**Kick-off: open-tray delivery robot for restaurants**

Our dealers' restaurant customers are short of runners. They want an indoor self-driving robot with open trays that carries dishes from kitchen to table. We plan 300 a year.

**Carrying**
- 10 kg on each level, 40 kg in all; at least six 250 mm dinner plates a trip, with 180 mm clear above every covered level.
- Staff operate a touch screen while standing, between 900 and 1,350 mm up.

**Getting about**
- Aisles of 600 mm; it must turn round within a 900 mm circle. No taller than 1,400 mm.
- At most 55 kg empty, so that two people can lift it up a step.
- 1.2 m/s laden, ramps of 5 degrees, sills of 10 mm.
- An emergency stop to IEC 60947-5-5 must halt it from 1.2 m/s within 0.7 m, fully laden, without relying on software.
- Our navigation software needs a free view of ceiling markers and a level obstacle scan over at least 240 degrees, 200 to 300 mm above the floor.

**Power**
- 24 V system, 45 W average, 10 hours on a charge.
- It must mate with our present dock: two sprung contacts centred 127 and 151 mm above the floor, 29.4 V and 3.5 A, with infrared beams at about 220 mm.

**Environment and service**
- Spilled soup and wet floors must not reach the electrics.
- A dealer's technician must be able to change the battery or a drive on site with hand tools.

**Money and means**
- Works cost under €3,500. Tooling for the whole product under €10,000.
- We have a general fabrication and machining shop with finishing, printing and electronics benches. Regular suppliers do castings, mouldings, extrusions, rubber, glass, springs, gears and cable sets.

---

Coordinates: x runs rearward from the drive axle, z up from the floor. Sizes are in mm.

**1. What the loads come to**

I budget 43 kg empty, so 83 kg or 814 N laden. A 5 degree ramp pulls back with 814 × sin 5° = 71 N; rolling resistance at 2% adds 16 N. For shocks I take 1 kN at one wheel and 5 g on carried equipment. For people I take a 100 N push at the head.

**2. The axle goes in the middle**

With driven wheels at the front, 228 ahead of the middle, the rear of the head would sweep a circle of about 1,250. With the axle under the middle of a 600 × 400 base, the farthest point is the head's rear corner, at x = 388, y = 112: a circle of 808. Four castors stand at the corners. They can swing out to y = 228, so the aisle width to reckon with is 457, not 400.

**3. Grip must follow the payload**

Six wheels on a rigid chassis would leave a driven wheel hanging at a sill. Sprung drive wheels are the usual cure, but a spring gives one force for every load. So each drive wheel shares a rocker with a front castor.

- The rocker pivots at x = -95. Driving forward, the castor touches at x = -197, so the wheel takes 102/197 = 0.52 of the pivot's load.
- With the weight over the axle, the pivots carry 259/354 of it. The two tyres then get 0.38 of the total: 309 N laden, 160 N empty.
- Springs set for 309 N would leave the empty robot only 113 of its 422 N on four castors.
- At a friction of 0.6 the tyres pull 185 N, against 87 N on the ramp.
- A drive wheel on a 10 mm sill tips the rocker 2.9 degrees and the body about 0.8 the other way: 3.7 of the 5 degrees available. Rubber buffers end the swing.
- The pivot stands 170 high, so braking presses the front castors down, and the tyres should slip before the rear castors lift.

The rocker is milled from 22 mm 6061-T6, since motor face, pilot and pivot seat must agree. One shape serves both sides. Two flanged PTFE-lined bushes turn on a ground stainless sleeve; 298 N acts 45 outboard of them, which puts about 1,040 N on the outer one: over 12 × 9 mm² that is 10 MPa. The front castor hangs on a 9.53 steel arm: with the castor swung outward, 1 kN × 65 mm over 848 mm³ is 77 MPa.

**4. Hub motors, without gears**

The ramp needs 87 N × 0.085 m / 2 = 3.7 N m a wheel. A bought 6.5-inch hub motor gives 5 N m rated, and its 180 rpm gives 1.6 m/s. It brings its own bearings and encoder, and the two-channel driver allows 15 A a channel against 5 A rated. A geared motor would add a reducer, a shaft and bearings to cost and service.

**5. Stopping without software**

The stop button has two closed contacts. One carries both relay coils; when it opens, the drives lose the battery and fall onto a 0.33 ohm resistor, bolted to the chassis plate as its heat sink. I estimate 205 N of braking at 1 m/s, falling with speed: 83 × 1.2 / 205 = 0.49 m. I allow 0.6 m, for delays and tyre slip. A spring-applied brake would also hold on a ramp, but this hub motor comes without one. A release switch under the base frees the wheels for pushing and blocks driving.

**6. A slot right round the front**

The scanner looks out of a slot from 234 to 290 high. A window between corner posts would put blind strips in the scan. Instead the upper front overhangs, and the slot's back wall is a 45 degree wedge that leaves 270 degrees free. The side walls above it are 110 deep: 10 kg at the front edge gives 100 N × 272 mm, and half of the trays' 30 kg at the side frames' front feet 150 N × 236 mm; over 4,880 mm³ that is 13 MPa.

**7. Folded steel, because of the tooling budget**

A moulded shell would take more than the whole €10,000. Base and shell are laser-cut, folded sheet steel: 1.21 for skins, 1.52 for frames, 3.04 for the chassis plate. Lugs in slots set pieces to each other for welding. The shell is one weldment that lifts off the chassis.

**8. Open frames and three trays**

The deck is the lowest level. Two side frames of 31.75 × 19.05 × 1.2 tube carry three trays above it. Each frame's front is an arch that leans back as it rises, leaving the front half of the top tray open at the sides. Away from the edges, the least clear height is 205, between middle and top tray.

Trays are 546 × 356, of 2.28 aluminium. Folded ones would mean 3,600 corners a year to weld and grind, so I spend tooling money here, on a draw tool with a single stroke. Shims between tray ears and frames take up welding scatter.

**9. The head stands at the rear**

Staff load from the kitchen side, so the 7-inch screen slopes toward the rear, with its top edge below 1,202. The ceiling camera sits on top, clear of trays and food. A top tray of full length would run 105 under the head, with only 18 clear there. So it is the same drawn tray, cut 110 shorter, and ends 2 ahead of the head. Its new rear rim, welded in, has two ears that hang it from the side frames' top tubes. 10 kg at the front edge lifts them with 100 N × 272 / 177 = 154 N; 77 N × 11.7 mm on each, over 40 mm³, is 23 MPa. This tray holds one 250 plate, while the other levels hold two. A 50.8 × 19.05 column carries the head and hides its cables; cross arms tie its top to the side frames.

**10. Keeping soup out**

The deck lid lies flush on a foam gasket, squeezed from 4 to 2.5 by six standoffs. Silicone seals the column where it passes the deck, and a rubber ring the scanner. Steel fenders cover the tyres.

**11. Battery and dock**

25.2 V × 20 Ah is 504 Wh, or 11.2 hours at 45 W. The pack lies low between the wheels on a hinged-down door. Two copper strips, 90 × 11, stand 7 proud of the rear wall at the dock's heights; infrared receivers sit behind a dark window above them.

**Making**
- Laser and brake: chassis, wheel boxes, shell, inner frame, deck lid, tray bearers, the top tray's rear rim, head, brackets.
- Tube, sawn or bent: side frames, column, cross arms. The side frames' tight top corners are milled.
- Drawn: trays, the top one then cut. Milled: rockers, copper strips. Turned: posts, pivot sleeves, camera sleeve.
- Printed ABS: strip insulator and receiver shroud, too few for a mould.
- Die-cut foam and rubber; laser-cut acrylic windows.
- Own circuit boards for power and dock.
- Bought: motors, castors, battery, driver, brake resistor, computers, display, sensors, switches, bushes, buffers, fasteners.

**Assembly**
1. Weld and coat the chassis; fit the rear castors.
2. Build each drive module on the bench, lift it in from below and fix it with four M6 screws.
3. Fit driver, resistor, sensors, posts, shelf and boards.
4. Equip the shell, lower it on, screw it from below and plug its leads.
5. Set the column from above and screw it through the rear hatch opening; swing the battery up on its door.
6. Seal the deck; add side frames, head, trays, lid and hatch.

**Service**

Two screws free the battery. Four free a drive module, whose lead has a 210 loop so that it can be unplugged below the chassis. The lid opens the way to fuses and boards.

**Check against the brief**

The changes named below are not in the model that follows; all of them hold up its release.
- 10 kg a level, 40 kg in all: designed for; load test to come.
- Plates: met, seven. Clear height: met on the three levels with a tray above them, 205, and 186 at the edge under the trays' fixing ears; nothing covers the top tray.
- Screen height: met, between 1,080 and 1,202.
- Aisle: 457 with castors swung out, but about 581 of the 600 with the wider stance (457 + 2 × 62); to be checked. Turning circle: 808, to be checked with that stance and the contact edges. Height: met, 1,250.
- Mass: budget 43 kg; adding up the pieces gives about 47 kg. Under 55 either way, which leaves 8 kg for brakes, contact edges, wider stance and ballast; to be weighed with them.
- Speed and ramp: met on rated torque, also at 55 kg empty (4.2 of 5 N m). Sills: to be tested; the robot needs some run-up and a friction of about 0.6.
- Emergency stop: about 0.6 m on the level, to be tested; missed on a ramp. Braking at a friction of 0.6 puts 1.93 times the tyres' load on the front castors ((95 + 0.6 × 170) / 102), which leaves the tyres at most 814 / 2.93 = 278 N. With brakes, grip would so allow 0.62 m downhill at best (83 × 1.2² / 2 / (167 - 71)), before delays: this too is to be tested, and if it runs past 0.7 m, the robot must go down ramps more slowly. The button has yet to be specified to IEC 60947-5-5, and a second relay must back the one that cuts the drives, in case its contact welds.
- Scan: met, 270 degrees against the 240 asked, through a slot 234 to 290 high. Ceiling view: met, nothing stands above the camera.
- 24 V: met. Ten hours: 11.2 by calculation, without the coils of the brakes named below, for which the pack leaves only 5 W on average (504 / 10 - 45); the 45 W is to be measured with them, and the pack enlarged: faded to 80%, it gives only 9.0 hours even without them.
- Dock: heights met, strips at 127 and 151, receivers at 224; charging at 29.4 V and 3.5 A to be tried on it. Spills and wet floors: not shown. The lid's six screws stand inside the gasket and need sealing washers, the hatch's vents need a drip hood, the chassis's openings at the front castors, rockers and air slots need splash guards, and the hub motors, now IP41, must be splash-proof (IPX4); then to be tested.
- Service on site: battery and drives met with hand tools; for a drive, the robot is raised or laid on its side.
- Cost and tooling: not costed; both must be priced against the €3,500 and €10,000 before release, and a supplier with a drawing press found for the trays. Folded steel, bought hub motors and a single draw tool serve them.

**Weak spots and trade-offs**
- No holding brake: stopped on a ramp it creeps down, so it must not be parked there. It needs other hub motors, with a spring-applied brake of 7 N m inside, twice the 3.5 N m that just holds it (95 kg × 9.81 × sin 5° × 0.085 / 2, for 55 kg empty), which the stop button drops and the release switch frees, even with a flat battery; its coil adds to the 45 W.
- Empty, a push of about 60 N at the head rocks it. Full trays over an empty deck may pitch a degree or two in a hard stop. It must stand the 100 N of section 1 and such a stop: that takes low ballast up to 55 kg, a longer stance, and wheels and castors about 222 from the middle instead of 160 (100 N × 1,200 / 540 N), which have yet to be fitted into the aisle and the turning circle.
- The depth camera loses a table's edge within 0.5 m, and there is no bumper. Base and trays need contact edges in front that cut the relay coils; their depth, and a speed near tables and people from which it stops within that depth, are to be worked out.
- The stop button is only 202 above the floor. It must move to the head, within reach of standing staff, with its wires in the column. Beside the camera its contacts would reach 47 down, into the loop of the display's lead, and the column would take four more wires: these leads have yet to be laid anew.
- Changing the scanner means lifting the shell.

design.py (build123d, millimetres) builds the pieces and their assembly, and ends with product, the parts list, where each made piece names the folder of its shop programs. Its other words: bodies: what moves as one, the first standing still; joins: how the copies of a body hold; joints: a tree, each at 0 in the pose drawn; stops: copies that meet at the end of a range; rolls: how it runs on the floor; order: each copy with the way it comes from, and how far; show: about six seconds of the product at work; along: threaded on before the wire is fixed; carries: the load of its use; yearly: how many are made in a year; spec: the ratings, loads, sizes and flows of such a product; drives: what moves each axis; tools: tool points with their payload; harnesses: wires and cables with their ends, holds and runs, cut to length. Part 1 of 4:

FILE: design.py
"""Open-tray restaurant delivery robot. Origin on the floor under the drive axle; it drives toward -x."""

import math

from build123d import *


# Sheet gauges
T_SKIN = 1.21
T_FRAME = 1.52
T_BOX = 1.9
T_TRAY = 2.28
T_BEARER = 2.66
T_PLATE = 3.04
T_CHEEK = 4.76
T_SEAT = 9.53
T_PANE = 2

# Holes by thread size: ISO 273 clearance, and the shanks of self-clinching nuts
CLEAR = {3: 3.4, 4: 4.5, 5: 5.5, 6: 6.6, 8: 9}
WIDE = {3: 3.8, 4: 5.2, 5: 6.3, 6: 7.5}  # across bends and welds
CLINCH = {3: 4.2, 4: 5.4, 5: 6.4, 6: 8.7}
RIVET_NUT_HOLE, RIVET_NUT_HEAD, RIVET_NUT_THREAD = 7, 1, (-6.5, -12)
LARGE_WASHER = {3: (3.2, 9, 0.8), 4: (4.3, 12, 1.6)}  # ISO 7093, DIN 7349
LUG, LUG_PLAY = 12, 0.25  # lugs in laser-cut slots set pieces to each other for welding

# Base shell
HALF_L, HALF_W = 300, 200
IN_L, IN_W = HALF_L - T_SKIN, HALF_W - T_SKIN
SILL_Z, DECK_Z = 118, 400
UNDER_DECK = DECK_Z - T_SKIN
FLANGE_Y = 180  # inner edge of the side walls' flanges
SLOT_Z0, SLOT_Z1, SLOT_END_X = 234, 290, -28
NOSE_HALF = 45
NOSE_X = SLOT_END_X - (IN_W - NOSE_HALF)  # the wedge runs at 45 degrees and leaves the lidar 270
SLOT_LAP, BROW_LIP, SLOT_ROOF_Z = 8, 16, SLOT_Z1 + T_SKIN
APRON_R, APRON_END_X = 20, -275
SEAM_X, SEAM_GAP, LID_GAP = -150, 0.6, 2
LIDAR_X, LIDAR_HOLE = -234, 70
LIDAR_SEAL = (51.4, 92, 1.5)
FRONT_WINDOW, FRONT_WINDOW_Z = (90, 36), 153
REAR_WINDOW, REAR_WINDOW_Z = (70, 46), 220
PANE_LAP = 4
HATCH, HATCH_Z, HATCH_PITCH = (212, 95), 335.5, (200, 83)
VENT, VENT_PITCH, VENT_COUNT, VENT_Z = (8, 2), (9.8, 5.5), (20, 5), 310
TAB_HALF, TAB_Z = 67, 76
STOP_AT, STOP_RECESS, CUP_TUBE, CUP_LENGTH = (-86, 202), 65, (69.85, 2.4), 45
SOCKET_AT, POWER_AT = (86, 210), (125, 210)
SONAR_AT = [(-16.5, 96), (16.5, 96)]
STRIP, STRIP_Z, STRIP_PITCH, STRIP_PROUD, STRIP_ROUND = (90, 11, 11), 139, 24, 7, 3
STRIP_SCREW_Y, STRIP_THREAD = 30, (6, 8)
TERMINAL_Y, TERMINAL_WINDOW, RING_T = -14, (46, 9), 0.8
COLLAR, COLLAR_PROUD = (97, 17), 3
INSULATOR, INSULATOR_RISE, INSULATOR_SCREW_Y = (126, 41, 4), 6, 56
SPEAKER_Z, SPEAKER_SCREW_Y = (SLOT_Z0 + SLOT_Z1) / 2, 34
STUD_LENGTH, STUD_THREAD, STUD_POCKET = 10, 5, 6.6  # ISO 13918 IT
WALL_STANDOFF = T_SKIN + STUD_LENGTH
DOCK_BOARD, DOCK_PITCH, DOCK_SOCKET = (100, 40), (88, 30), (0, -8)
DOCK_EYE_PITCH, DOCK_EYE_Y = 22, 4
SHROUD, SHROUD_SEAT, SHROUD_MASK = (*DOCK_BOARD, 17), 10, 1.5
SHELL_PLAY, SHELL_HOLE = 3, 7.2  # the welded shell may be 2 off in length and width
SHELL_SCREWS = [(x, s * y) for x, y in ((-268, 191), (-140, 189), (140, 189), (262, 189)) for s in (-1, 1)]  # the front pair clears the castor forks

# Inner frame under the deck
FRAME_Z = UNDER_DECK - T_PLATE  # packing strips sink it, so that the lid lies flush on its gasket
RAIL_Y, BEAM_W, BEAM_H = 160, 45, 18
RAIL_END_X, RAIL_EDGE_Y = IN_L, IN_W - T_SKIN - 0.5  # the rails butt on the rear wall
GASKET_W, GASKET_T, DECK_STANDOFF, BEAD = 12, 4, 4, 2
DECK_STANDOFF_D = 5.4  # wide-barrel M3 clinch standoffs, type SO-3.5M3, give the lid a seat round its wide holes
LID_Z = FRAME_Z - T_FRAME + DECK_STANDOFF  # screwed down on its standoffs, the lid squeezes the gasket by 38%
LID_PIN, LID_PIN_HOLE, LID_PINS = (6, 40), 10, [(258, -82), (258, 82)]
BEAM_X = (-138, 83)
BEAM_HOLE_X, BEAM_LUG_Z = 10, (-14, -9)
DECK_SCREW_Y = (148, 119)
DECK_SCREW_REAR_X = 266
DECK_SCREWS = [(x, s * y) for x, y in ((BEAM_X[0] + BEAM_HOLE_X, DECK_SCREW_Y[0]), (BEAM_X[1] + BEAM_HOLE_X, DECK_SCREW_Y[1]),
                                       (DECK_SCREW_REAR_X, DECK_SCREW_Y[0])) for s in (-1, 1)]

# Side frames and column
TUBE_D, TUBE_W, TUBE_WALL, TUBE_R = 31.75, 19.05, 1.2, 2
COLUMN_W = 50.8
BACK_X = 296  # rear faces of posts, column and cross arms
FRAME_Y = FLANGE_Y + TUBE_W / 2
POST_X, COLUMN_X = BACK_X - TUBE_D / 2, BACK_X - TUBE_W / 2
ARCH_Z, ELBOW_R = 1121, 24  # on the tube's centre line
ELBOW_LIP, ELBOW_POCKET, ELBOW_POCKET_R = 2.5, 5, 4.5
ARCH_START_X, ARCH_BEND_X = POST_X - ELBOW_R, 140
ARCH_BENDS = [(150, 42), (600, 24), (2400, 10)]  # radius, degrees
ARCH_LEAN = 90 - sum(angle for _, angle in ARCH_BENDS)
POST_LENGTH = ARCH_Z - ELBOW_R - DECK_Z
RAIL_SCREW_X, RAIL_ACCESS = (-170, 20, 216), 12
COLUMN_FOOT_Z, COLUMN_TIE_Z = 310, 300
COLUMN_SCREWS, COLUMN_ACCESS = [(y, z) for y in (-16.5, 16.5) for z in (321, 369)], 10
ARM_TAB_DROP, ARM_SCREW_Z, ARM_SLOT, ARM_VENT = 18, 1037, 8.5, 3

# Trays
SHIM = (5.3, 10, 1)  # ISO 7089; goes in last between ear and rivet nut, and is doubled or left out to suit the gap
EAR_Y = FLANGE_Y - RIVET_NUT_HEAD - SHIM[2]
TRAY, TRAY_CORNER = (546, 2 * EAR_Y, 19), 22
TRAY_DRAW_R = 5  # a drawn floor needs a round edge
TRAY_Z = (615, 848, 1058)
TRAY_GAP = 1.5
TRAY_X = BACK_X - TUBE_W - TRAY_GAP - TRAY[0] / 2
EAR_DROP, EAR_REAR_X = 14, 270.5
TOP_CUT, HANGER_EAR, HANGER_HOLE_X = 110, (22, 40), 13  # the top tray ends ahead of the head, and hangs there from the side frames' top tubes
HANGER_X = TRAY_X + TRAY[0] / 2 - TOP_CUT

# Head
HEAD_X, HEAD_Z = 279, 1080
HEAD_W, HEAD_H, HEAD_TOP, HEAD_SLOPE, HEAD_R = 224, 122, 96, 62, 4
HEAD_BASE = HEAD_TOP + 2 * HEAD_H / math.tan(math.radians(HEAD_SLOPE))
HEAD_RECESS = 3
HEAD_LIP_X, HEAD_SCREW_PITCH = 82, (182, 170)
ARM_TOP_Z = HEAD_Z - T_BOX
ARM_LENGTH = EAR_Y - T_BOX - COLUMN_W / 2
GLASS, SCREEN, FACE = (210, 118, 1.8), (154, 86), (216, 122)
LCD = (165, 100, 5)
SLEEVE_D, SLEEVE_H, SLEEVE_ROUND, SLEEVE_WINDOW = 75, 48, 1.5, 69
SLEEVE_BORE, SLEEVE_SEAT, SLEEVE_PCD, SLEEVE_THREAD = 58, SLEEVE_WINDOW + 0.4, 66.5, (10, 12)
CAMERA_PCD, CAMERA_STANDOFF, LENS_COLLAR = 44, 25, (17.6, 28, 5)
GO_Y = 73
INTERFACE_AT, INTERFACE, INTERFACE_PITCH = (-43, -40), (66, 110), (58, 102)

# Running gear
WHEEL_D, WHEEL_W, WHEEL_Y = 170, 45, 160
AXLE_Z = WHEEL_D / 2
CASTOR_X, CASTOR_Y, CASTOR_D, CASTOR_W, CASTOR_TRAIL = 228, 160, 75, 24, 31
CHASSIS_Z = SILL_Z - T_PLATE
CASTOR_Z = CHASSIS_Z - T_SEAT  # pads and arms set the castors 10 lower, so that all six wheels stand on the floor
CASTOR_AXLE = (-CASTOR_TRAIL, 0, CASTOR_D / 2 - CASTOR_Z)
CASTOR_STEM, CASTOR_HOLE, CASTOR_WASHER = 35, 12.5, (13, 24, 2.5)  # M12, ISO 7089
CASTOR_PAD_D, RIB_X, RIB_W, RIB_H = 60, (98, 284), 34, 24
FRONT_LIP_X, FRONT_LIP_HALF, FRONT_LIP_H = SHELL_PLAY - IN_L, 165, 15
BOX_HALF, BOX_Y, BOX_FLOOR_Z = 100, (90, 196), 46
BOX_SCREW_X, BOX_SCREW_Y, BOX_FLANGE_X, BOX_EAR = 114, (84, CASTOR_Y), 127, (103, 73)
BOX_LUG_X, BOX_LUG_PLAY = 70, 0.5
WHEEL_WELL, WELL_X, FENDER_H = (180, 50), 3, 66  # the wheel moves rearward as it rises
SPINE_HALF = 66
SPINE_X = (-180, IN_L - SHELL_PLAY)
SPINE_NOSE_X = SPINE_X[0] - 4

# Rockers. Each carries a drive wheel and a front castor, and gives the wheel half the load on its pivot, so that grip follows the payload
# The pivot stands high and well ahead of the load: braking presses the front castors down, and the tyres slip before the rear castors lift
HUB_FACE_Y, HUB_PCD, HUB_PILOT, LEAD_NOTCH = 126, 36, 20, 12
ROCKER_T, ROCKER_SWING = 22, 5  # the swing takes a 12 mm sill and the foot of a 6.5 degree ramp
ROCKER_Y = HUB_FACE_Y - ROCKER_T / 2
PIVOT_X, PIVOT_Z, PIVOT_BOSS = -95, 170, 14
CHEEK_LUG_X = -80
ROCKER_TIE = (-14, 124)  # a hole beside the lead's notch
BUSH_BORE, BUSH_OD, BUSH_LENGTH, BUSH_FLANGE, BUSH_LEAD_IN = 12, 14, 9, (20, 1), 1
PIVOT_SLEEVE, PIVOT_CHAMFER = (8.1, 11.97, ROCKER_T + 2 * BUSH_FLANGE[1] + 0.3), 0.3
CHEEK_OFFSET = (PIVOT_SLEEVE[2] + T_CHEEK) / 2
CASTOR_ARM_HALF, CASTOR_ARM_R, CASTOR_ARM_PITCH, CASTOR_ARM_THREAD = 28, 24, 32, 19
BUFFER, BUFFER_STUD = (20, 16.8, 10), 15
BUFFER_X, TAIL_Z = (46, 60), (91.8, 69.7)  # the upper buffer and the lower one
ROCKER_SLOT, PIVOT_NOTCH = ((-265, 34), (96, 134)), (18, 8)  # the notch passes the pivot screw's head
# The buffers touch at the ends of the swing and give up to 3, which lets the rocker run on by 1.2 degrees
CASTOR_BAY_X, CASTOR_BAY_CORNER = (-274, -192), 24  # open to the side; the front fork rises into it at any swivel
CASTOR_RELIEF, CASTOR_RELIEF_X = (74, 62), -238  # in the side walls' flanges
HUB_NOTCH = (44, 6)  # in the fender, over the motor's flange

# Battery and electronics
BATTERY, BATTERY_X, BATTERY_PORT_Y = (222, 110, 48), -7, 25
BATTERY_PLAY, BATTERY_SWING = 0.7, 2  # the pack's front edge needs more room as it swings up
BATTERY_WELL = (BATTERY[0] + 2 * BATTERY_PLAY + BATTERY_SWING, BATTERY[1] + 2 * BATTERY_PLAY)
DOOR_X, DOOR_RIM, DOOR_GAP, DOOR_PLAY = (-168, 117), 14, 0.8, 0.4  # the opening in the spine
DOOR_HOOK, DOOR_GRIP, DOOR_SCREWS = (12, 54, 15), (16, 28), [(-42, 89), (42, 89)]  # the hook's lap, half width and slope
BATTERY_Z = TAB_Z - DOOR_PLAY
BATTERY_TOP = BATTERY_Z + BATTERY[2]
PAD, PAD_CORNER, PAD_FITTED = (96, 24, 12), 5, 8.4
STRAP_X, STRAP_W, STRAP_HALF = -35, 40, 86
DRIVER, DRIVER_X, DRIVER_PITCH = (97, 130, 32), 206, (66, 118)
LEAD_TIES = [(36, 78, 0), (100, 70, -45)]  # x, y, degrees
BRACKET_HALF, BRACKET_Z, BRACKET_W, BRACKET_FOOT = 52, 186, 64, 20
LIDAR_PITCH, DEPTH_PITCH = 44, 45
DEPTH_X, DEPTH_Z, DEPTH_TILT = -266, 142.5, 20  # it sees the floor from 1 m on, and a table's edge until 0.5 m
DEPTH_SCREWS, DEPTH_TIE_X = [(-246, -24), (-246, 24)], -195
RESISTOR, RESISTOR_AT, RESISTOR_FOOT, RESISTOR_PITCH = (98, 48, 24), (228, -114), 3.7, (58, 37)  # the chassis plate is its heat sink
RELEASE_AT, RELEASE_HOLE = (272, -40), 20  # under the spine, in reach of a finger from behind
END_THREAD, END_DRILL, END_CHAMFER = 12, 15, 0.5  # M5 in the ends of the posts
SHELF_Z, SHELF_X, SHELF_HALF = 240, (-115, 193), 125
SHELF_POST_FLATS, SHELF_POST_D = 12.7, 14.7  # hexagon bar, and the circle round it
SHELF_POSTS = [(x, s * y) for x, y in ((-80, 78), (140, 106)) for s in (-1, 1)]
STANDOFF, PCB_T, PCB_CORNER, PCB_HOLE = 10, 1.6, 3, 3.2
BOARD_Z = SHELF_Z + STANDOFF
BASE_BOARD, BASE_BOARD_X, BASE_BOARD_PITCH = (100, 180), 95, (90, 85)
COMPUTER, COMPUTER_X, COMPUTER_PITCH = (102, 140), -50, (94, 132)
GROMMET_AT, GROMMET_HOLE = (22, 92), 25
SHELF_TIE_X = 184
BASE_SOCKETS = {  # reference and place on the base board; a tie bar lies behind each one on the rear edge
    "battery": ("J1", -38, 62), "drives": ("J2", 42, 18), "strips": ("J3", 42, 36), "socket": ("J4", 42, 52), "switch": ("J5", 42, 68),
    "stop": ("J6", 42, -66), "can": ("J7", 42, -46), "dock": ("J8", 42, -26), "sonar": ("J9", 42, -4),
    "serial": ("J10", -43, -48), "computer": ("J11", -43, 38), "head": ("J12", 20, -15), "brake": ("J14", 1.6, -4), "release": ("J15", 20, -36)}
SHELF_TIE_Y = [y for _, x, y in BASE_SOCKETS.values() if x > 40]
BRAKE_TIE_Y = (BASE_SOCKETS["stop"][2] + BASE_SOCKETS["can"][2]) / 2

UP = (Align.CENTER, Align.CENTER, Align.MIN)
DOWN = (Align.CENTER, Align.CENTER, Align.MAX)
CUT = Mode.SUBTRACT


# ---------------------------------------------------------------- sketches and features

def outline(*corners):
    """A face through corners (x, y), or (x, y, radius) where they are rounded."""
    points, ends, edges = [Vector(c[0], c[1]) for c in corners], [], []
    for k, corner in enumerate(corners):
        p, r = points[k], corner[2] if len(corner) > 2 else 0
        if not r:
            ends.append((p, p))
            continue
        a, b = (points[k - 1] - p).normalized(), (points[(k + 1) % len(points)] - p).normalized()
        half = math.radians(a.get_angle(b)) / 2
        ends.append((p + a * r / math.tan(half), p + b * r / math.tan(half)))
        edges.append(Edge.make_three_point_arc(ends[-1][0], p + (a + b).normalized() * (r / math.sin(half) - r), ends[-1][1]))
    edges += [Edge.make_line(ends[k - 1][1], ends[k][0]) for k in range(len(ends)) if (ends[k - 1][1] - ends[k][0]).length > 1e-6]
    face = Face(Wire.combine(edges)[0])
    return face if face.normal_at().Z > 0 else -face


def folded(t, *points, r=None):
    """The section of sheet t that lies to the left of the line through points, bent with the inside radius r (t if left out)."""
    r, points, near, far = r or t, [Vector(p) for p in points], [], []
    for k, p in enumerate(points):
        ways = [(b - a).normalized() for a, b in zip(points[max(k - 1, 0):k + 1], points[max(k - 1, 0) + 1:k + 2])]
        a, b = (Vector(-w.Y, w.X) for w in (ways[0], ways[-1]))
        q, turn = p + (a + b) * t / (1 + a.dot(b)), a.cross(b).Z
        radii = (0, 0) if len(ways) == 1 else (r + t, r) if turn > 0 else (r, r + t)
        near.append((p.X, p.Y, radii[0]))
        far.append((q.X, q.Y, radii[1]))
    return outline(*near, *far[::-1])


def both_sides(*corners):
    """The corners, and their mirror images across the x axis in the order that closes the outline."""
    return [*corners, *[(c[0], -c[1], *c[2:]) for c in corners[::-1]]]


def grid(pitch, at=(0, 0)):
    return [(at[0] + i * pitch[0] / 2, at[1] + j * pitch[1] / 2) for i in (-1, 1) for j in (-1, 1)]


def circle_of(pcd, count, start=0):
    return [(pcd / 2 * math.cos(a), pcd / 2 * math.sin(a)) for a in (math.radians(start + 360 * k / count) for k in range(count))]


def block(x, y, z, mode=Mode.ADD):
    """A box from and to on each axis."""
    with Locations(tuple(sum(span) / 2 for span in (x, y, z))):
        Box(*(abs(b - a) for a, b in (x, y, z)), mode=mode)


def rounds(points, d, z0, z1, plane=Plane.XY, mode=Mode.ADD):
    """Cylinders at points of a plane, from z0 to z1 along its normal."""
    with Locations(*[plane.location * Pos(*p, (z0 + z1) / 2) for p in points]):
        Cylinder(d / 2, abs(z1 - z0), mode=mode)


def holes(points, d, plane=Plane.XY, reach=4):
    """Holes through the sheet that lies at a plane."""
    rounds(points, d, -reach, reach, plane, CUT)


def tapped(points, d, core, thread, drilled, plane):
    """Blind tapped holes that go down from a plane."""
    rounds(points, d, -thread, 0, plane, CUT)
    rounds(points, core, -drilled, 0, plane, CUT)


def turned(*corners, mode=Mode.ADD):
    """A body of revolution about z from corners (radius, z)."""
    revolve(Plane.XZ * outline(*corners), Axis.Z, mode=mode)


def tube_section(w, h):
    with BuildSketch(mode=Mode.PRIVATE) as section:
        RectangleRounded(w, h, TUBE_R)
        RectangleRounded(w - 2 * TUBE_WALL, h - 2 * TUBE_WALL, TUBE_R - TUBE_WALL, mode=CUT)
    return section.sketch.face()


def arch_line():
    """Points (x, z) on the arch's centre line: where each bend starts, then the end of the last, then the foot on the deck."""
    points, turn = [(ARCH_BEND_X, ARCH_Z)], 0
    for r, angle in ARCH_BENDS:
        a, b = math.radians(turn), math.radians(turn + angle)
        points.append((points[-1][0] - r * (math.sin(b) - math.sin(a)), points[-1][1] - r * (math.cos(a) - math.cos(b))))
        turn += angle
    return [*points, (points[-1][0] - (points[-1][1] - DECK_Z) * math.tan(math.radians(ARCH_LEAN)), DECK_Z)]


def arch_x(z):
    """Where the arch's centre line passes the height z."""
    turn = 0
    for (x0, z0), (_, z1), (r, angle) in zip(ARCH_LINE, ARCH_LINE[1:], ARCH_BENDS):
        a = math.radians(turn)
        if z >= z1:
            return x0 - r * (math.sin(math.acos(math.cos(a) - (z0 - z) / r)) - math.sin(a))
        turn += angle
    return ARCH_LINE[-1][0] + (z - DECK_Z) * math.tan(math.radians(ARCH_LEAN))


ARCH_LINE = arch_line()
RAIL_X = (arch_x(DECK_Z + TUBE_D / 2) + TUBE_D / 2 / math.cos(math.radians(ARCH_LEAN)), BACK_X - TUBE_D)
ARCH_NUTS = [*[(round(arch_x(z - EAR_DROP)), z - EAR_DROP) for z in TRAY_Z], (HANGER_X + HANGER_HOLE_X, ARCH_Z)]
POST_NUTS = [*[(EAR_REAR_X, z - EAR_DROP) for z in TRAY_Z[:2]], (COLUMN_X, ARM_SCREW_Z)]
BOX_SCREWS = [(s * BOX_SCREW_X, y) for y in BOX_SCREW_Y for s in (-1, 1)]
DRIVER_SCREWS = grid(DRIVER_PITCH, (DRIVER_X, 0))
BRACKET_SCREWS = grid((44, 2 * BRACKET_HALF + 22), (LIDAR_X, 0))
RESISTOR_SCREWS = grid(RESISTOR_PITCH, RESISTOR_AT)
CHASSIS_NUTS = DRIVER_SCREWS + BRACKET_SCREWS + DEPTH_SCREWS + RESISTOR_SCREWS
CASTOR_ARM_SCREW_X = [s * CASTOR_ARM_PITCH / 2 - CASTOR_X for s in (-1, 1)]
INSULATOR_SCREWS = grid((2 * INSULATOR_SCREW_Y, STRIP_PITCH))
WEDGE_LUGS = [Location(((NOSE_X + SLOT_END_X) / 2, s * (NOSE_HALF + IN_W) / 2, 0), (0, 0, 45 * s)) * Pos(0, -s * T_SKIN / 2) for s in (-1, 1)]
BASE_BOARD_HOLES = [(i * BASE_BOARD_PITCH[0] / 2, j * BASE_BOARD_PITCH[1]) for i in (-1, 1) for j in (-1, 1)] + [(-45, 0), (28, 0)]
SHELF_STANDOFFS = [(BASE_BOARD_X + x, y) for x, y in BASE_BOARD_HOLES] + grid(COMPUTER_PITCH, (COMPUTER_X, 0))
STRIP_SCREWS = grid((2 * STRIP_SCREW_Y, STRIP_PITCH))


def slope(side):
    """The middle of the flat of the head's rear (1) or front (-1) slope, in the head's coordinates, facing out."""
    a, r = math.radians(HEAD_SLOPE), HEAD_R + T_BOX
    along = (HEAD_H / math.sin(a) + r / math.tan(a / 2) - r * math.tan(a / 2)) / 2
    return Plane((side * (HEAD_BASE / 2 - along * math.cos(a)), 0, along * math.sin(a)), (0, side, 0), (side * math.sin(a), 0, math.cos(a)))


# ---------------------------------------------------------------- chassis and rockers

def make_chassis_plate():
    with BuildPart() as plate:
        extrude(outline(*both_sides((1 - HALF_L, HALF_W - 1, 26), (SPINE_X[1], HALF_W - 1, 22))), T_PLATE)
        root, relief = FRONT_LIP_X + 3 * T_PLATE, FRONT_LIP_HALF + T_PLATE  # the lip backs the apron against knocks
        block((-HALF_L, root), (-relief, relief), (0, T_PLATE), CUT)
        extrude(Plane.XZ * folded(T_PLATE, (FRONT_LIP_X, FRONT_LIP_H), (FRONT_LIP_X, 0), (root, 0)), FRONT_LIP_HALF, both=True)
        (x0, x1), (y0, y1) = ROCKER_SLOT
        (front, inner), *_, (rear, outer) = grid(WHEEL_WELL, (WELL_X, WHEEL_Y))
        half, deep = PIVOT_NOTCH[0] / 2, y0 - PIVOT_NOTCH[1]
        (fore, aft), corner, edge = CASTOR_BAY_X, CASTOR_BAY_CORNER, HALF_W - 1
        bay = [(aft, y1, 4), (aft, edge - corner, 20), (aft - corner, edge, 3), (aft, edge, 0), (aft, HALF_W, 0),
               (fore, HALF_W, 0), (fore, edge, 0), (fore + corner, edge, 3), (fore, edge - corner, 20), (fore, y1, 20)]
        corners = [(x0, y0, 4), (PIVOT_X - half, y0, 2), (PIVOT_X - half, deep, 4), (PIVOT_X + half, deep, 4), (PIVOT_X + half, y0, 2),
                   (x1, y0, 4), (x1, inner, 4), (rear, inner, 6), (rear, outer, 6), (front, outer, 6), (front, y1, 2), *bay]
        for side in (-1, 1):  # wheel, rocker and front castor come out downward as one
            extrude(outline(*[(x, side * y, r) for x, y, r in corners]), T_PLATE, mode=CUT)
        with BuildSketch():
            with Locations((BATTERY_X - BATTERY_SWING / 2, 0)):  # battery well
                RectangleRounded(*BATTERY_WELL, 5)
            with Locations((BATTERY_X - BATTERY[0] / 2, BATTERY_PORT_Y)):  # way for its lead
                RectangleRounded(100, 44, 8)
            with Locations((HALF_L, 0)):  # way for the sensors on the tab
                RectangleRounded(84, 104, 8)
            with GridLocations(2 * BOX_LUG_X, 2 * BOX_Y[0] + T_BOX, 2, 2):  # these set the wheels' toe
                Rectangle(LUG + BOX_LUG_PLAY, T_BOX + BOX_LUG_PLAY)
        extrude(amount=T_PLATE, mode=CUT)
        holes([(CASTOR_X, -CASTOR_Y), (CASTOR_X, CASTOR_Y)], CASTOR_HOLE)
        holes([(x, s * y) for x, y in BOX_SCREWS for s in (-1, 1)], CLINCH[6])
        holes(SHELL_SCREWS, SHELL_HOLE)
        holes(SHELF_POSTS, CLEAR[5])
        holes(CHASSIS_NUTS, CLINCH[4])
    return plate.part


def make_spine():
    high, lip = CHASSIS_Z - TAB_Z, SPINE_HALF + 22
    with BuildPart() as spine:
        section = folded(T_FRAME, (-lip, high - T_FRAME), (-SPINE_HALF, high - T_FRAME), (-SPINE_HALF, 0), (SPINE_HALF, 0),
                         (SPINE_HALF, high - T_FRAME), (lip, high - T_FRAME))
        extrude(Plane.YZ.offset(SPINE_X[0]) * section, SPINE_X[1] - SPINE_X[0])
        end = folded(T_FRAME, (SPINE_NOSE_X, high - 0.5), (SPINE_NOSE_X, 0), (SPINE_X[0] + 1, 0))
        extrude(Plane.XZ * end, SPINE_HALF - 2 * T_FRAME - 0.5, both=True)
        holes(SHELF_POSTS[:2], WIDE[5], Plane.XY.offset(high))
        with BuildSketch(Plane.XY.offset(high)):  # for the wheel boxes' ears
            with GridLocations(BOX_EAR[0] + BOX_FLANGE_X, 2 * lip, 2, 2):
                RectangleRounded(BOX_FLANGE_X - BOX_EAR[0] + 5, 2 * (lip - BOX_EAR[1] + 1.5), 3)
        extrude(amount=-T_FRAME, mode=CUT)
        with BuildSketch():  # cooling air comes in here
            with Locations((184, 0)), GridLocations(12, 0, 8, 1):
                SlotOverall(80, 4, rotation=90)
            with Locations((sum(DOOR_X) / 2, 0)):  # the battery and its plug come out downward
                RectangleRounded(DOOR_X[1] - DOOR_X[0], BATTERY_WELL[1], 2)
        extrude(amount=T_FRAME, mode=CUT)
        holes([(y, z - TAB_Z) for y, z in DOOR_SCREWS], CLINCH[4], Plane.YZ.offset(SPINE_NOSE_X))
        holes([RELEASE_AT], RELEASE_HOLE)
    return spine.part


def make_battery_door():  # hooks into the spine at the rear, and swings up by the grip at its front
    half, front, (lap, hook_half, angle) = SPINE_HALF + DOOR_GAP + T_FRAME, SPINE_NOSE_X - T_FRAME, DOOR_HOOK
    rise, knee = 2 * T_FRAME + DOOR_PLAY, DOOR_X[1] - 1
    heel = knee - rise / math.tan(math.radians(angle))
    with BuildPart() as door:
        extrude(Plane.YZ.offset(SPINE_X[0]) * folded(T_FRAME, (-half, DOOR_RIM), (-half, 0), (half, 0), (half, DOOR_RIM)), heel - 3 - SPINE_X[0])
        fillet(door.edges().filter_by(Axis.Y).group_by(Axis.Z)[-1], 4)
        grip = folded(T_FRAME, (front - DOOR_GRIP[0], DOOR_GRIP[1]), (front, DOOR_GRIP[1]), (front, 0), (0, 0))
        hook = folded(T_FRAME, (0, 0), (heel, 0), (knee, rise), (DOOR_X[1] + lap, rise))
        for section in (grip, hook):
            extrude(Plane.XZ * section, hook_half, both=True)
        corners = door.edges().filter_by(Axis.Z).group_by(Axis.X)
        fillet(corners[0] + corners[-1], 4)
        holes([(y, z - BATTERY_Z + T_FRAME) for y, z in DOOR_SCREWS], WIDE[4], Plane.YZ.offset(front))
    return door.part


def make_wheel_box():
    high, (y0, y1), edge = CHASSIS_Z - BOX_FLOOR_Z + T_BOX, BOX_Y, 2 * T_BOX + 0.5
    with BuildPart() as box:
        ends = folded(T_BOX, (-BOX_FLANGE_X, high - T_BOX), (-BOX_HALF, high - T_BOX), (-BOX_HALF, 0), (BOX_HALF, 0),
                      (BOX_HALF, high - T_BOX), (BOX_FLANGE_X, high - T_BOX))
        extrude(Plane.XZ.offset(-y1 + T_BOX + 0.5) * ends, y1 - y0 - 2 * T_BOX - 1)
        for y, inward in ((y0, T_BOX), (y1, -T_BOX)):  # the sides lap the ends above the corner reliefs
            block((-BOX_HALF, BOX_HALF), (y - edge, y + edge), (0, edge), CUT)
            block((-BOX_HALF, BOX_HALF), (y, y + inward), (edge, high - 0.4))
        extrude(Plane.YZ * folded(T_BOX, (y0, high / 2), (y0, 0), (y1, 0), (y1, high / 2)), BOX_HALF - edge, both=True)
        ear = [(BOX_EAR[0], y0 + edge, 0), (*BOX_EAR, 4), (BOX_FLANGE_X, BOX_EAR[1], 4), (BOX_FLANGE_X, y0 + edge, 0)]
        for side in (-1, 1):  # ears for the inner screws, and lugs that enter the chassis
            extrude(Plane.XY.offset(high - T_BOX) * outline(*[(side * x, y, r) for x, y, r in ear]), T_BOX)
            block((side * BOX_LUG_X - LUG / 2, side * BOX_LUG_X + LUG / 2), (y0, y0 + T_BOX), (edge, high + T_PLATE + 1))
        chamfer(box.edges().filter_by(Axis.Y).group_by(Axis.Z)[-1], 1.5)
        with BuildSketch():
            with Locations((0, WHEEL_Y)):
                RectangleRounded(*WHEEL_WELL, 6)
            with Locations(*grid((2 * CHEEK_LUG_X, 2 * CHEEK_OFFSET), (0, ROCKER_Y))):  # for the cheeks of either hand; the spare pair drains the box
                Rectangle(LUG + LUG_PLAY, T_CHEEK + LUG_PLAY)
        extrude(amount=T_BOX, mode=CUT)
        holes(BOX_SCREWS, WIDE[6], Plane.XY.offset(high))
    return box.part


def cheek_blank():
    """A pivot cheek about the pivot's axis; it stands in the corner of the wheel box's floor and front wall, and rises through the chassis."""
    wall, floor, flange, top = T_BOX - BOX_HALF, BOX_FLOOR_Z, CHASSIS_Z + 0.4, PIVOT_Z + PIVOT_BOSS
    lug = [(CHEEK_LUG_X + s * LUG / 2, z) for s in (-1, 1) for z in (floor - 1.5, floor)[::s]]
    corners = [(wall, floor + 4), (wall + 4, floor), *lug, (-58, floor), (PIVOT_X + 12, top, 12), (PIVOT_X - 12, top, 12), (-120, flange, 2), (wall, flange, 2)]
    with BuildPart(mode=Mode.PRIVATE) as blank:
        extrude(outline(*[(x - PIVOT_X, z - PIVOT_Z, *r) for x, z, *r in corners]), T_CHEEK / 2, both=True)
    return blank.part


def make_inner_cheek():  # reamed for the pivot screw
    with BuildPart() as cheek:
        add(cheek_blank())
        holes([(0, 0)], 8)
    return cheek.part


def make_outer_cheek():  # tapped M8
    return make_inner_cheek()


def rocker_outline():
    """About the wheel's axle: from the castor arm's seat over the wheel box's flange, under the motor to the tail, and back over the pivot."""
    nose, tail, notch, top = -CASTOR_X - CASTOR_ARM_HALF, BUFFER_X[1] + 12, -LEAD_NOTCH / 2, PIVOT_Z + PIVOT_BOSS
    corners = [(nose, CHASSIS_Z, 1), (nose + 60, CHASSIS_Z, 20), (-132, 123, 40), (-80, 123, 20), (-24, 60, 20), (18, 60, 10), (38, TAIL_Z[1], 10),
               (tail, TAIL_Z[1], 2), (tail, TAIL_Z[0], 2), (31, TAIL_Z[0], 8), (20, 110, 6), (notch, 110, 0), (notch, ROCKER_TIE[1] + 8, 6),
               (PIVOT_X + 12, top, 20), (PIVOT_X - 12, top, 40), (nose, 136, 6)]
    return outline(*[(x, z - AXLE_Z, r) for x, z, r in corners])


def make_rocker():  # one piece serves both sides
    with BuildPart() as rocker:
        with BuildSketch():
            add(rocker_outline())
            Circle(HUB_PILOT / 2, mode=CUT)
            Rectangle(LEAD_NOTCH, 2 * HUB_PILOT, align=(Align.CENTER, Align.MIN), mode=CUT)  # the motor's lead rises through it
            with PolarLocations(HUB_PCD / 2, 4, 45):
                Circle(CLEAR[6] / 2, mode=CUT)
            with Locations((ROCKER_TIE[0], ROCKER_TIE[1] - AXLE_Z)):
                Circle(CLEAR[6] / 2, mode=CUT)
        extrude(amount=ROCKER_T / 2, both=True)
        with Locations(*[Plane((PIVOT_X, PIVOT_Z - AXLE_Z, s * ROCKER_T / 2), z_dir=(0, 0, s)) for s in (-1, 1)]):  # bush seat, H7
            CounterSinkHole(BUSH_OD / 2, BUSH_OD / 2 + BUSH_LEAD_IN, ROCKER_T / 2, 90)
        tapped([(x, 0) for x in CASTOR_ARM_SCREW_X], 8, 6.8, CASTOR_ARM_THREAD, 2 * CASTOR_ARM_THREAD, Plane.XZ.offset(AXLE_Z - CHASSIS_Z))
        holes([(x, 0) for x in BUFFER_X], 6, Plane.XZ, HUB_PILOT)  # M6
    return rocker.part


def make_pivot_sleeve():  # clamped between the cheeks; the bushes turn on it with 0.3 of end play
    bore, outside, long = PIVOT_SLEEVE
    with BuildPart() as sleeve:
        Cylinder(outside / 2, long, align=UP)
        chamfer(sleeve.edges().filter_by(GeomType.CIRCLE), PIVOT_CHAMFER)
        Hole(bore / 2)
    return sleeve.part


def make_castor_arm():  # about the front castor's stem
    root, half, r = ROCKER_Y - ROCKER_T / 2 - CASTOR_Y, CASTOR_ARM_HALF, CASTOR_ARM_R
    with BuildPart() as arm:
        extrude(outline((-half, root - 1, 4), (half, root - 1, 4), (half, r, r), (-half, r, r)), T_SEAT)
        holes([(0, 0)], CASTOR_HOLE, reach=T_SEAT)
        holes([(x + CASTOR_X, ROCKER_Y - CASTOR_Y) for x in CASTOR_ARM_SCREW_X], CLEAR[8], reach=T_SEAT)
    return arm.part


def make_castor_pad():  # spreads the rear castor's moment to the webs of the rib
    return make_ring(CASTOR_HOLE, CASTOR_PAD_D, T_SEAT)


def make_castor_rib():  # from the wheel box's screw over the rear castor
    half = RIB_W / 2
    with BuildPart() as rib:
        extrude(Plane.YZ.offset(RIB_X[0]) * folded(T_BOX, (-half, RIB_H), (-half, 0), (half, 0), (half, RIB_H)), RIB_X[1] - RIB_X[0])
        fillet(rib.edges().filter_by(Axis.Y).group_by(Axis.Z)[-1], 8)
        holes([(CASTOR_X, 0), (BOX_SCREW_X, 0)], CASTOR_HOLE + 1)
    return rib.part


def make_fender():  # shuts the tyre off from the electrics
    (long, wide), edge = (side / 2 + T_SKIN for side in WHEEL_WELL), 2 * T_SKIN + 0.5
    with BuildPart() as fender:
        extrude(Plane.XZ.offset(T_SKIN - wide) * folded(T_SKIN, (long, 0), (long, FENDER_H), (-long, FENDER_H), (-long, 0)), WHEEL_WELL[1] - 0.5)
        block((-long, long), (-wide, edge - wide), (FENDER_H - edge, FENDER_H), CUT)  # the inner side laps the ends under the corner reliefs
        block((-long, long), (-wide, T_SKIN - wide), (0, FENDER_H - edge))
        extrude(Plane.YZ * folded(T_SKIN, (0, FENDER_H), (-wide, FENDER_H), (-wide, 0)), long - edge, both=True)
        with BuildSketch(Plane.XZ.offset(wide)):
            RectangleRounded(HUB_NOTCH[0], 2 * HUB_NOTCH[1], 4)
        extrude(amount=-T_SKIN, mode=CUT)
    return fender.part


def make_fender_side():
    long, r = WHEEL_WELL[0] / 2 + T_SKIN, 2 * T_SKIN
    with BuildPart() as side:
        extrude(outline((-long, 0), (long, 0), (long, FENDER_H, r), (-long, FENDER_H, r)), T_SKIN)
    return side.part


def make_battery_strap():  # ties the chassis across the well
    half, high = BATTERY_WELL[1] / 2 + 2, BATTERY_TOP + PAD_FITTED - SILL_Z
    with BuildPart() as strap:
        section = folded(T_BOX, (-STRAP_HALF, 0), (-half, 0), (-half, high), (half, high), (half, 0), (STRAP_HALF, 0))
        extrude(Plane.XZ * section, STRAP_W / 2, both=True)
    return strap.part


def make_battery_pad():
    with BuildPart() as pad:  # at its free thickness; the pack squeezes it by 30%
        with BuildSketch():
            RectangleRounded(*PAD[:2], PAD_CORNER)
        extrude(amount=PAD[2])
    return pad.part


def make_sensor_bracket():
    half, high = BRACKET_HALF, BRACKET_Z - SILL_Z
    with BuildPart() as bracket:
        section = folded(T_BOX, (half + BRACKET_FOOT, T_BOX), (half, T_BOX), (half, high), (-half, high), (-half, T_BOX), (-half - BRACKET_FOOT, T_BOX))
        extrude(Plane.YZ * section, BRACKET_W / 2, both=True)
        holes([(x - LIDAR_X, y) for x, y in BRACKET_SCREWS], WIDE[4])
        holes(grid((LIDAR_PITCH, LIDAR_PITCH)), CLEAR[3], Plane.XY.offset(high))
    return bracket.part


def depth_face(floor=0):
    """The face that the depth camera is screwed to, looking forward and up; heights count from floor."""
    a = math.radians(DEPTH_TILT)
    return Plane((DEPTH_X, 0, DEPTH_Z - floor), (0, -1, 0), (-math.cos(a), 0, math.sin(a)))


def make_camera_bracket():
    face = depth_face(SILL_Z)
    top, toe = face.from_local_coords((0, 16)), DEPTH_X - (DEPTH_Z - SILL_Z) * math.tan(math.radians(DEPTH_TILT))
    with BuildPart() as bracket:
        extrude(Plane.XZ * folded(T_BOX, (top.X, top.Z), (toe, 0), (DEPTH_SCREWS[0][0] + 9, 0)), 34, both=True)
        holes(DEPTH_SCREWS, CLEAR[4])
        holes([(-DEPTH_PITCH / 2, 0), (DEPTH_PITCH / 2, 0)], CLEAR[3], face)
        with BuildSketch(face):  # for the plug
            RectangleRounded(22, 16, 4)
        extrude(amount=-T_BOX, mode=CUT)
    return bracket.part


def make_shelf_post():
    r, long = SHELF_POST_D / 2, SHELF_Z - SILL_Z
    with BuildPart() as post:
        Cylinder(r, long, align=UP)
        chamfer(post.edges().filter_by(GeomType.CIRCLE), END_CHAMFER)
        with BuildSketch():
            RegularPolygon(SHELF_POST_FLATS / 2, 6, major_radius=False)
        extrude(amount=long, mode=Mode.INTERSECT)
        for end in (Plane.XY.offset(long), Plane.YX):
            tapped([(0, 0)], 5, 4.2, END_THREAD, END_DRILL, end)
    return post.part


def make_board_shelf():
    flange_x, flat = -70, SHELF_HALF - 2 * T_BOX - 1
    with BuildPart() as shelf:
        section = folded(T_BOX, (SHELF_HALF, -14), (SHELF_HALF, T_BOX), (-SHELF_HALF, T_BOX), (-SHELF_HALF, -14))
        extrude(Plane.YZ.offset(flange_x) * section, SHELF_X[1] - flange_x)
        extrude(outline(*both_sides((SHELF_X[0], 88, 5), (SHELF_X[0] + flat - 88, flat, 5), (flange_x, flat))), T_BOX)
        lip = folded(T_BOX, (SHELF_X[1] + 5, -10), (SHELF_X[1] + 5, T_BOX), (SHELF_X[1], T_BOX))  # the cables leave over its round edge
        extrude(Plane.XZ * lip, 78, both=True)
        holes(SHELF_POSTS, WIDE[5])
        holes(SHELF_STANDOFFS, CLINCH[3])
        holes([GROMMET_AT], GROMMET_HOLE)
        with BuildSketch():  # bars for cable ties
            with Locations(*[(SHELF_TIE_X, y) for y in SHELF_TIE_Y]), GridLocations(0, 8, 1, 2):
                SlotOverall(9, 3)
        extrude(amount=T_BOX, mode=CUT)
    return shelf.part


# ---------------------------------------------------------------- shell

def make_right_wall():
    high, inner = DECK_Z - SILL_Z, FLANGE_Y - HALF_W
    with BuildPart() as wall:
        extrude(Plane.YZ * folded(T_SKIN, (inner, 0), (0, 0), (0, high), (inner, high)), HALF_L, both=True)
        side = outline((APRON_END_X, 0), (IN_L, 0), (IN_L, high), (-HALF_L, high), (-HALF_L, SLOT_Z1 - SILL_Z, 2 * T_SKIN),
                       (SLOT_END_X, SLOT_Z1 - SILL_Z), (SLOT_END_X, SLOT_Z0 - SILL_Z), (APRON_END_X, SLOT_Z0 - SILL_Z))
        extrude(Plane.XZ * side, 30, both=True, mode=Mode.INTERSECT)
        with BuildSketch():  # the flange clears the fender, the castor arm and its fork
            with Locations((WELL_X, inner)):
                RectangleRounded(WHEEL_WELL[0] + 12, 22, 3)
            with Locations((CASTOR_RELIEF_X, CASTOR_Y - HALF_W)):
                SlotOverall(*CASTOR_RELIEF)
        extrude(amount=T_SKIN, mode=CUT)
        holes([(x, y - HALF_W) for x, y in SHELL_SCREWS if y > 0], CLINCH[4])
        holes([(x, FRAME_Y - HALF_W) for x in RAIL_SCREW_X], WIDE[6], Plane.XY.offset(high))
    return wall.part


def make_left_wall():
    with BuildPart() as wall:
        mirror(make_right_wall(), Plane.XZ)
    return wall.part


def make_rear_wall():
    with BuildPart() as wall:
        half = [(TAB_HALF, TAB_Z, 2), (TAB_HALF, SILL_Z, 1), (HALF_W, SILL_Z, 2 * T_SKIN), (HALF_W, DECK_Z, 2 * T_SKIN)]
        with BuildSketch():
            add(outline(*[(s * y, z, r) for s in (1, -1) for y, z, r in half[::s]]))
            with Locations((0, HATCH_Z)):
                RectangleRounded(HATCH[0] + 2 * SEAM_GAP, HATCH[1] + 2 * SEAM_GAP, 4 + SEAM_GAP, mode=CUT)
            with Locations((0, REAR_WINDOW_Z)):
                RectangleRounded(*REAR_WINDOW, 1, mode=CUT)
            with Locations((0, STRIP_Z)), GridLocations(0, STRIP_PITCH, 1, 2):
                SlotOverall(COLLAR[0] + 1, COLLAR[1] + 1, mode=CUT)
        extrude(amount=-T_SKIN)
        holes([STOP_AT], STOP_RECESS)
        holes([SOCKET_AT], 12.2)
        holes([POWER_AT], 25.2)
        holes(SONAR_AT, 18.2)
    return wall.part


def wedge_seat():
    """Opens the slot's floor or roof behind the slot wall, and slots it for the wall's lugs."""
    extrude(outline(*both_sides((NOSE_X + SLOT_LAP, NOSE_HALF), (SLOT_END_X + SLOT_LAP, IN_W), (0, IN_W))), T_SKIN, mode=CUT)
    with Locations(*WEDGE_LUGS):
        Box(LUG + 4 * LUG_PLAY, T_SKIN + 2 * LUG_PLAY, 2 * T_SKIN, mode=CUT)


def make_brow():  # the fore deck and the upper front, with a lip that the slot's roof laps
    high = DECK_Z - SLOT_Z1
    with BuildPart() as brow:
        extrude(Plane.XZ * folded(T_SKIN, (-HALF_L, high - T_SKIN), (-HALF_L, 0), (BROW_LIP - HALF_L, 0)), IN_W, both=True)
        fillet(brow.edges().filter_by(Axis.X).group_by(Axis.Z)[-1], 1.5)
        block((-HALF_L, -IN_L), (-FLANGE_Y - 0.8, FLANGE_Y + 0.8), (high - 2 * T_SKIN - 0.5, high), CUT)  # bend reliefs, which the weld fills
        extrude(Plane.XZ * folded(T_SKIN, (SEAM_X, high), (-HALF_L, high), (-HALF_L, high / 2)), FLANGE_Y, both=True)
    return brow.part


def make_slot_roof():
    with BuildPart() as roof:
        extrude(outline(*both_sides((T_SKIN - IN_L, IN_W), (SLOT_END_X + SLOT_LAP / 2, IN_W))), T_SKIN)
        wedge_seat()
    return roof.part


def make_apron():
    with BuildPart() as apron:
        plan = folded(T_SKIN, (APRON_END_X, HALF_W), (-HALF_L, HALF_W), (-HALF_L, -HALF_W), (APRON_END_X, -HALF_W), r=APRON_R - T_SKIN)
        extrude(plan, SLOT_Z0 - SILL_Z)
        with BuildSketch(Plane.YZ.offset(-HALF_L)):
            with Locations((0, FRONT_WINDOW_Z - SILL_Z)):
                RectangleRounded(*FRONT_WINDOW, 1)
        extrude(amount=T_SKIN, mode=CUT)
    return apron.part


def make_slot_floor():
    with BuildPart() as floor:
        extrude(outline(*both_sides((-IN_L, IN_W, APRON_R - T_SKIN + 0.2), (SLOT_END_X + SLOT_LAP / 2, IN_W))), T_SKIN)
        wedge_seat()
        holes([(LIDAR_X, 0)], LIDAR_HOLE)
    return floor.part


def make_slot_wall():
    middle, nose = SPEAKER_Z - SLOT_Z0, Plane.YZ.offset(NOSE_X)
    with BuildPart() as wall:
        extrude(folded(T_SKIN, (SLOT_END_X, IN_W), (NOSE_X, NOSE_HALF), (NOSE_X, -NOSE_HALF), (SLOT_END_X, -IN_W)), SLOT_ROOF_Z - SLOT_Z0)
        with Locations(*[Pos(0, 0, -T_SKIN) * lug for lug in WEDGE_LUGS]):
            Box(LUG, T_SKIN, SLOT_ROOF_Z - SLOT_Z0 + 2 * T_SKIN, align=UP)
        with BuildSketch(nose):  # loudspeaker slots
            for row, long in enumerate((40, 48, 52, 54, 54, 52, 48, 40)):
                with Locations((0, middle + (row - 3.5) * 4.2)):
                    SlotOverall(long, 2)
        extrude(amount=T_SKIN, mode=CUT)
        holes([(-SPEAKER_SCREW_Y, middle), (SPEAKER_SCREW_Y, middle)], CLEAR[3], nose)
    return wall.part


def make_top_rail():
    with BuildPart() as rail:
        extrude(Plane.YZ * folded(T_FRAME, (RAIL_EDGE_Y - RAIL_Y, 0), (0, 0), (0, -BEAM_H)), RAIL_END_X, both=True)
        legs = [x + T_FRAME / 2 for x in (*[x - BEAM_W / 2 for x in BEAM_X], BACK_X - TUBE_W - BEAM_W)]
        with Locations(*[(s * x, 0, sum(BEAM_LUG_Z) / 2) for x in legs for s in (-1, 1)]):  # for the beams' lugs
            Box(T_FRAME + LUG_PLAY, 2 * T_FRAME, BEAM_LUG_Z[1] - BEAM_LUG_Z[0] + LUG_PLAY, mode=CUT)
        holes([(s * x, FRAME_Y - RAIL_Y) for x in RAIL_SCREW_X for s in (-1, 1)], CLINCH[6])  # both hands, so that one piece serves both sides
    return rail.part


def make_side_packing():  # between a top rail and its wall's flange; its front end also backs the brow
    front, wide, lap = 1.5 - IN_L, RAIL_EDGE_Y - FLANGE_Y, RAIL_Y - FLANGE_Y
    with BuildPart() as packing:
        extrude(outline((front, lap, 2), (SEAM_X, lap), (SEAM_X, 0), (RAIL_END_X, 0), (RAIL_END_X, wide, 2), (front, wide, 2)), T_PLATE / 2, both=True)
        holes([(x, FRAME_Y - FLANGE_Y) for x in RAIL_SCREW_X], WIDE[6])
    return packing.part


def make_front_packing():  # between the front cross beam and the brow
    with BuildPart() as packing:
        Box(SEAM_X - BEAM_X[0] + BEAM_W / 2, 2 * RAIL_Y - SEAM_GAP, T_PLATE, align=(Align.MAX, Align.CENTER, Align.MIN))
    return packing.part

def make_cross_beam():
    with BuildPart() as beam:
        section = folded(T_FRAME, (BEAM_W / 2, -BEAM_H), (BEAM_W / 2, 0), (-BEAM_W / 2, 0), (-BEAM_W / 2, -BEAM_H))
        extrude(Plane.XZ * section, RAIL_Y, both=True)
        block((-BEAM_W / 2, T_FRAME - BEAM_W / 2), (-RAIL_Y - T_FRAME, RAIL_Y + T_FRAME), BEAM_LUG_Z)
        holes([(BEAM_HOLE_X, s * y) for y in DECK_SCREW_Y for s in (-1, 1)], DECK_STANDOFF_D)
    return beam.part


def make_column_beam():
    foot, tie = COLUMN_FOOT_Z - FRAME_Z, COLUMN_TIE_Z - FRAME_Z
    tongue = [(7, tie - 7), (7, tie - 3), (4, tie - 3, 1), (4, foot, 3)]  # the column's cables are tied to it
    with BuildPart() as beam:
        extrude(Plane.XZ * folded(T_FRAME, (0, tie - 7), (0, 0), (-BEAM_W, 0), (-BEAM_W, -BEAM_H)), RAIL_Y, both=True)
        scrap = [*tongue, (34, foot), (80, -BEAM_H), (RAIL_Y, -BEAM_H), (RAIL_Y, tie - 7)]
        for side in (-1, 1):
            extrude(Plane.YZ * outline(*[(side * c[0], *c[1:]) for c in scrap]), 2 * T_FRAME, both=True, mode=CUT)
        block((-BEAM_W, T_FRAME - BEAM_W), (-RAIL_Y - T_FRAME, RAIL_Y + T_FRAME), BEAM_LUG_Z)
        holes([(DECK_SCREW_REAR_X - BACK_X + TUBE_W, s * DECK_SCREW_Y[0]) for s in (-1, 1)], DECK_STANDOFF_D)
        holes([(x - BACK_X + TUBE_W, y) for x, y in LID_PINS], LID_PIN_HOLE)
        holes([(y, z - FRAME_Z) for y, z in COLUMN_SCREWS], CLINCH[5], Plane.YZ)
    return beam.part


def make_hatch_frame():  # its ledge goes between the top rails, and carries the gasket behind the deck lid
    top, half = FRAME_Z - HATCH_Z, HATCH[0] / 2 + 14
    ledge, root = IN_L - BACK_X + TUBE_W + 0.2, top - 2 * T_FRAME - 0.5
    with BuildPart() as frame:
        with BuildSketch():
            add(outline((-half, -top, 4), (half, -top, 4), (half, root), (-half, root)))
            RectangleRounded(HATCH[0] - 26, HATCH[1] - 10, 5, mode=CUT)
        extrude(amount=-T_FRAME)
        extrude(Plane.YZ * folded(T_FRAME, (top, -ledge), (top, 0), (top - 14, 0)), RAIL_Y, both=True)
        block((-COLUMN_W / 2 - SEAM_GAP, COLUMN_W / 2 + SEAM_GAP), (root, top), (-ledge, 0), CUT)
        holes(grid(HATCH_PITCH), CLINCH[3])
    return frame.part


def make_hatch():
    with BuildPart() as hatch:
        with BuildSketch():
            RectangleRounded(*HATCH, 4)
            with Locations((0, VENT_Z - HATCH_Z)), GridLocations(*VENT_PITCH, *VENT_COUNT):
                SlotOverall(*VENT, mode=CUT)
        extrude(amount=-T_SKIN)
        holes(grid(HATCH_PITCH), WIDE[3])
    return hatch.part


def deck_corners(inset, clear, r):
    """The corners of the deck's recess, drawn in by inset, so far clear of the column, and rounded with r."""
    front, rear, half, notch = SEAM_X + inset, IN_L - inset, FLANGE_Y - inset, COLUMN_W / 2 + clear
    return both_sides((front, half, r), (rear, half, r), (rear, notch, r), (BACK_X - TUBE_W - clear, notch, TUBE_R + clear))


GASKET_EDGES = deck_corners(0, LID_GAP, 0.5), deck_corners(GASKET_W, LID_GAP + GASKET_W, 4)


def make_deck_lid():  # with its six screws out, a finger through the hatch pushes it up by a pin
    with BuildPart() as lid:
        extrude(outline(*deck_corners(LID_GAP, LID_GAP, 1)), T_BOX)
        holes(DECK_SCREWS, WIDE[3])
    return lid.part


def make_deck_gasket():  # at its free thickness; stuck to the frame, whose joints are welded shut and ground flush under it
    with BuildPart() as gasket:
        for corners, mode in zip(GASKET_EDGES, (Mode.ADD, CUT)):
            extrude(outline(*corners), GASKET_T, mode=mode)
    return gasket.part


def make_deck_seal():  # sealant round the column, up to the gasket and the rear wall; it stays below the lid
    with BuildPart() as bead:
        with BuildSketch():
            add(outline(*both_sides((BACK_X - TUBE_W - LID_GAP, COLUMN_W / 2 + LID_GAP, TUBE_R + LID_GAP), (IN_L, COLUMN_W / 2 + LID_GAP))))
            with Locations((COLUMN_X, 0)):
                RectangleRounded(TUBE_W, COLUMN_W, TUBE_R, mode=CUT)
        extrude(amount=BEAD)
    return bead.part


def make_lidar_seal():  # stuck under the slot's floor; its lip hugs the lidar
    return make_ring(*LIDAR_SEAL)


def make_stop_cup():
    with BuildPart() as cup:
        Cylinder(CUP_TUBE[0] / 2, CUP_LENGTH, align=UP)
        Cylinder(CUP_TUBE[0] / 2 - CUP_TUBE[1], CUP_LENGTH, align=UP, mode=CUT)
    return cup.part


def make_cup_floor():
    with BuildPart() as floor:
        Cylinder(38, T_BOX, align=DOWN)
        Hole(22.3 / 2)  # IEC 60947-5-1, 22 mm control units
    return floor.part


def make_window(opening):
    with BuildPart() as pane:
        with BuildSketch():
            RectangleRounded(opening[0] + 2 * PANE_LAP, opening[1] + 2 * PANE_LAP, 3)
        extrude(amount=-T_PANE)
    return pane.part


def make_front_window():
    return make_window(FRONT_WINDOW)


def make_rear_window():
    return make_window(REAR_WINDOW)


def make_dock_shroud():  # a dark cell for each receiver: the middle one sees 8 degrees each way, the others 33 to their own side
    long, wide, deep = SHROUD
    with BuildPart() as shroud:
        with BuildSketch():
            RectangleRounded(long, wide, 5)
        extrude(amount=deep)
        fin, slit = DOCK_EYE_PITCH / 2, (DOCK_EYE_Y - 6, DOCK_EYE_Y + 6)
        for cell, opening in (((1 - fin, fin - 1), (-2, 2)), *[((s * (fin + 1), s * 38), (s * (DOCK_EYE_PITCH - 0.5), s * (DOCK_EYE_PITCH + 9))) for s in (-1, 1)]):
            block(cell, (3 - wide / 2, wide / 2 - 3), (0, deep - SHROUD_MASK), CUT)
            block(opening, slit, (0, deep), CUT)
        rounds(grid(DOCK_PITCH), STUD_POCKET, SHROUD_SEAT, deep, mode=CUT)
        holes(grid(DOCK_PITCH), WIDE[3], reach=deep)
    return shroud.part


def make_strip_insulator():
    with BuildPart() as insulator:
        with BuildSketch(Plane.XY.offset(INSULATOR_RISE)):  # a solid back that takes the dock's push to four studs
            RectangleRounded(*INSULATOR[:2], 6)
        extrude(amount=-INSULATOR_RISE - INSULATOR[2])
        rounds(INSULATOR_SCREWS, STUD_POCKET, 0, INSULATOR_RISE, mode=CUT)
        with BuildSketch():
            with GridLocations(0, STRIP_PITCH, 1, 2):
                SlotOverall(*COLLAR)
        extrude(amount=WALL_STANDOFF + COLLAR_PROUD)
        with BuildSketch(Plane.XY.offset(WALL_STANDOFF + STRIP_PROUD - STRIP[2])):
            with GridLocations(0, STRIP_PITCH, 1, 2):
                SlotOverall(STRIP[0] + 0.6, STRIP[1] + 0.6)
        extrude(amount=STRIP[2], mode=CUT)
        with BuildSketch():  # the leads are screwed straight onto the copper
            with GridLocations(0, STRIP_PITCH, 1, 2):
                SlotOverall(*TERMINAL_WINDOW)
        extrude(amount=WALL_STANDOFF, both=True, mode=CUT)
        holes(STRIP_SCREWS + INSULATOR_SCREWS, WIDE[3], reach=WALL_STANDOFF)
    return insulator.part


def make_charging_strip():
    with BuildPart() as strip:
        with BuildSketch():
            SlotOverall(*STRIP[:2])
        extrude(amount=STRIP[2])
        fillet(strip.edges().group_by(Axis.Z)[-1], STRIP_ROUND)
        tapped([(0, y) for y in (-STRIP_SCREW_Y, TERMINAL_Y, STRIP_SCREW_Y)], 3, 2.5, *STRIP_THREAD, Plane.YX)
    return strip.part


# ---------------------------------------------------------------- side frames, column and trays

def make_right_arch():
    line = [(x - ARCH_START_X, z - ARCH_Z) for x, z in ARCH_LINE]
    with BuildPart() as arch:
        with BuildLine(Plane.XZ) as path:
            Line((0, 0), line[0])
            for a, b, (r, _) in zip(line, line[1:], ARCH_BENDS):
                RadiusArc(a, b, -r)
            Line(line[-2], (arch_x(DECK_Z - 10) - ARCH_START_X, DECK_Z - 10 - ARCH_Z))
        sweep(Plane.YZ * tube_section(TUBE_W, TUBE_D), path.wire())
        split(bisect_by=Plane.XY.offset(DECK_Z - ARCH_Z))
        holes([(x - ARCH_START_X, z - ARCH_Z) for x, z in ARCH_NUTS], RIVET_NUT_HOLE, Plane.XZ.offset(TUBE_W / 2))
    return arch.part


def make_left_arch():
    with BuildPart() as arch:
        mirror(make_right_arch(), Plane.XZ)
    return arch.part
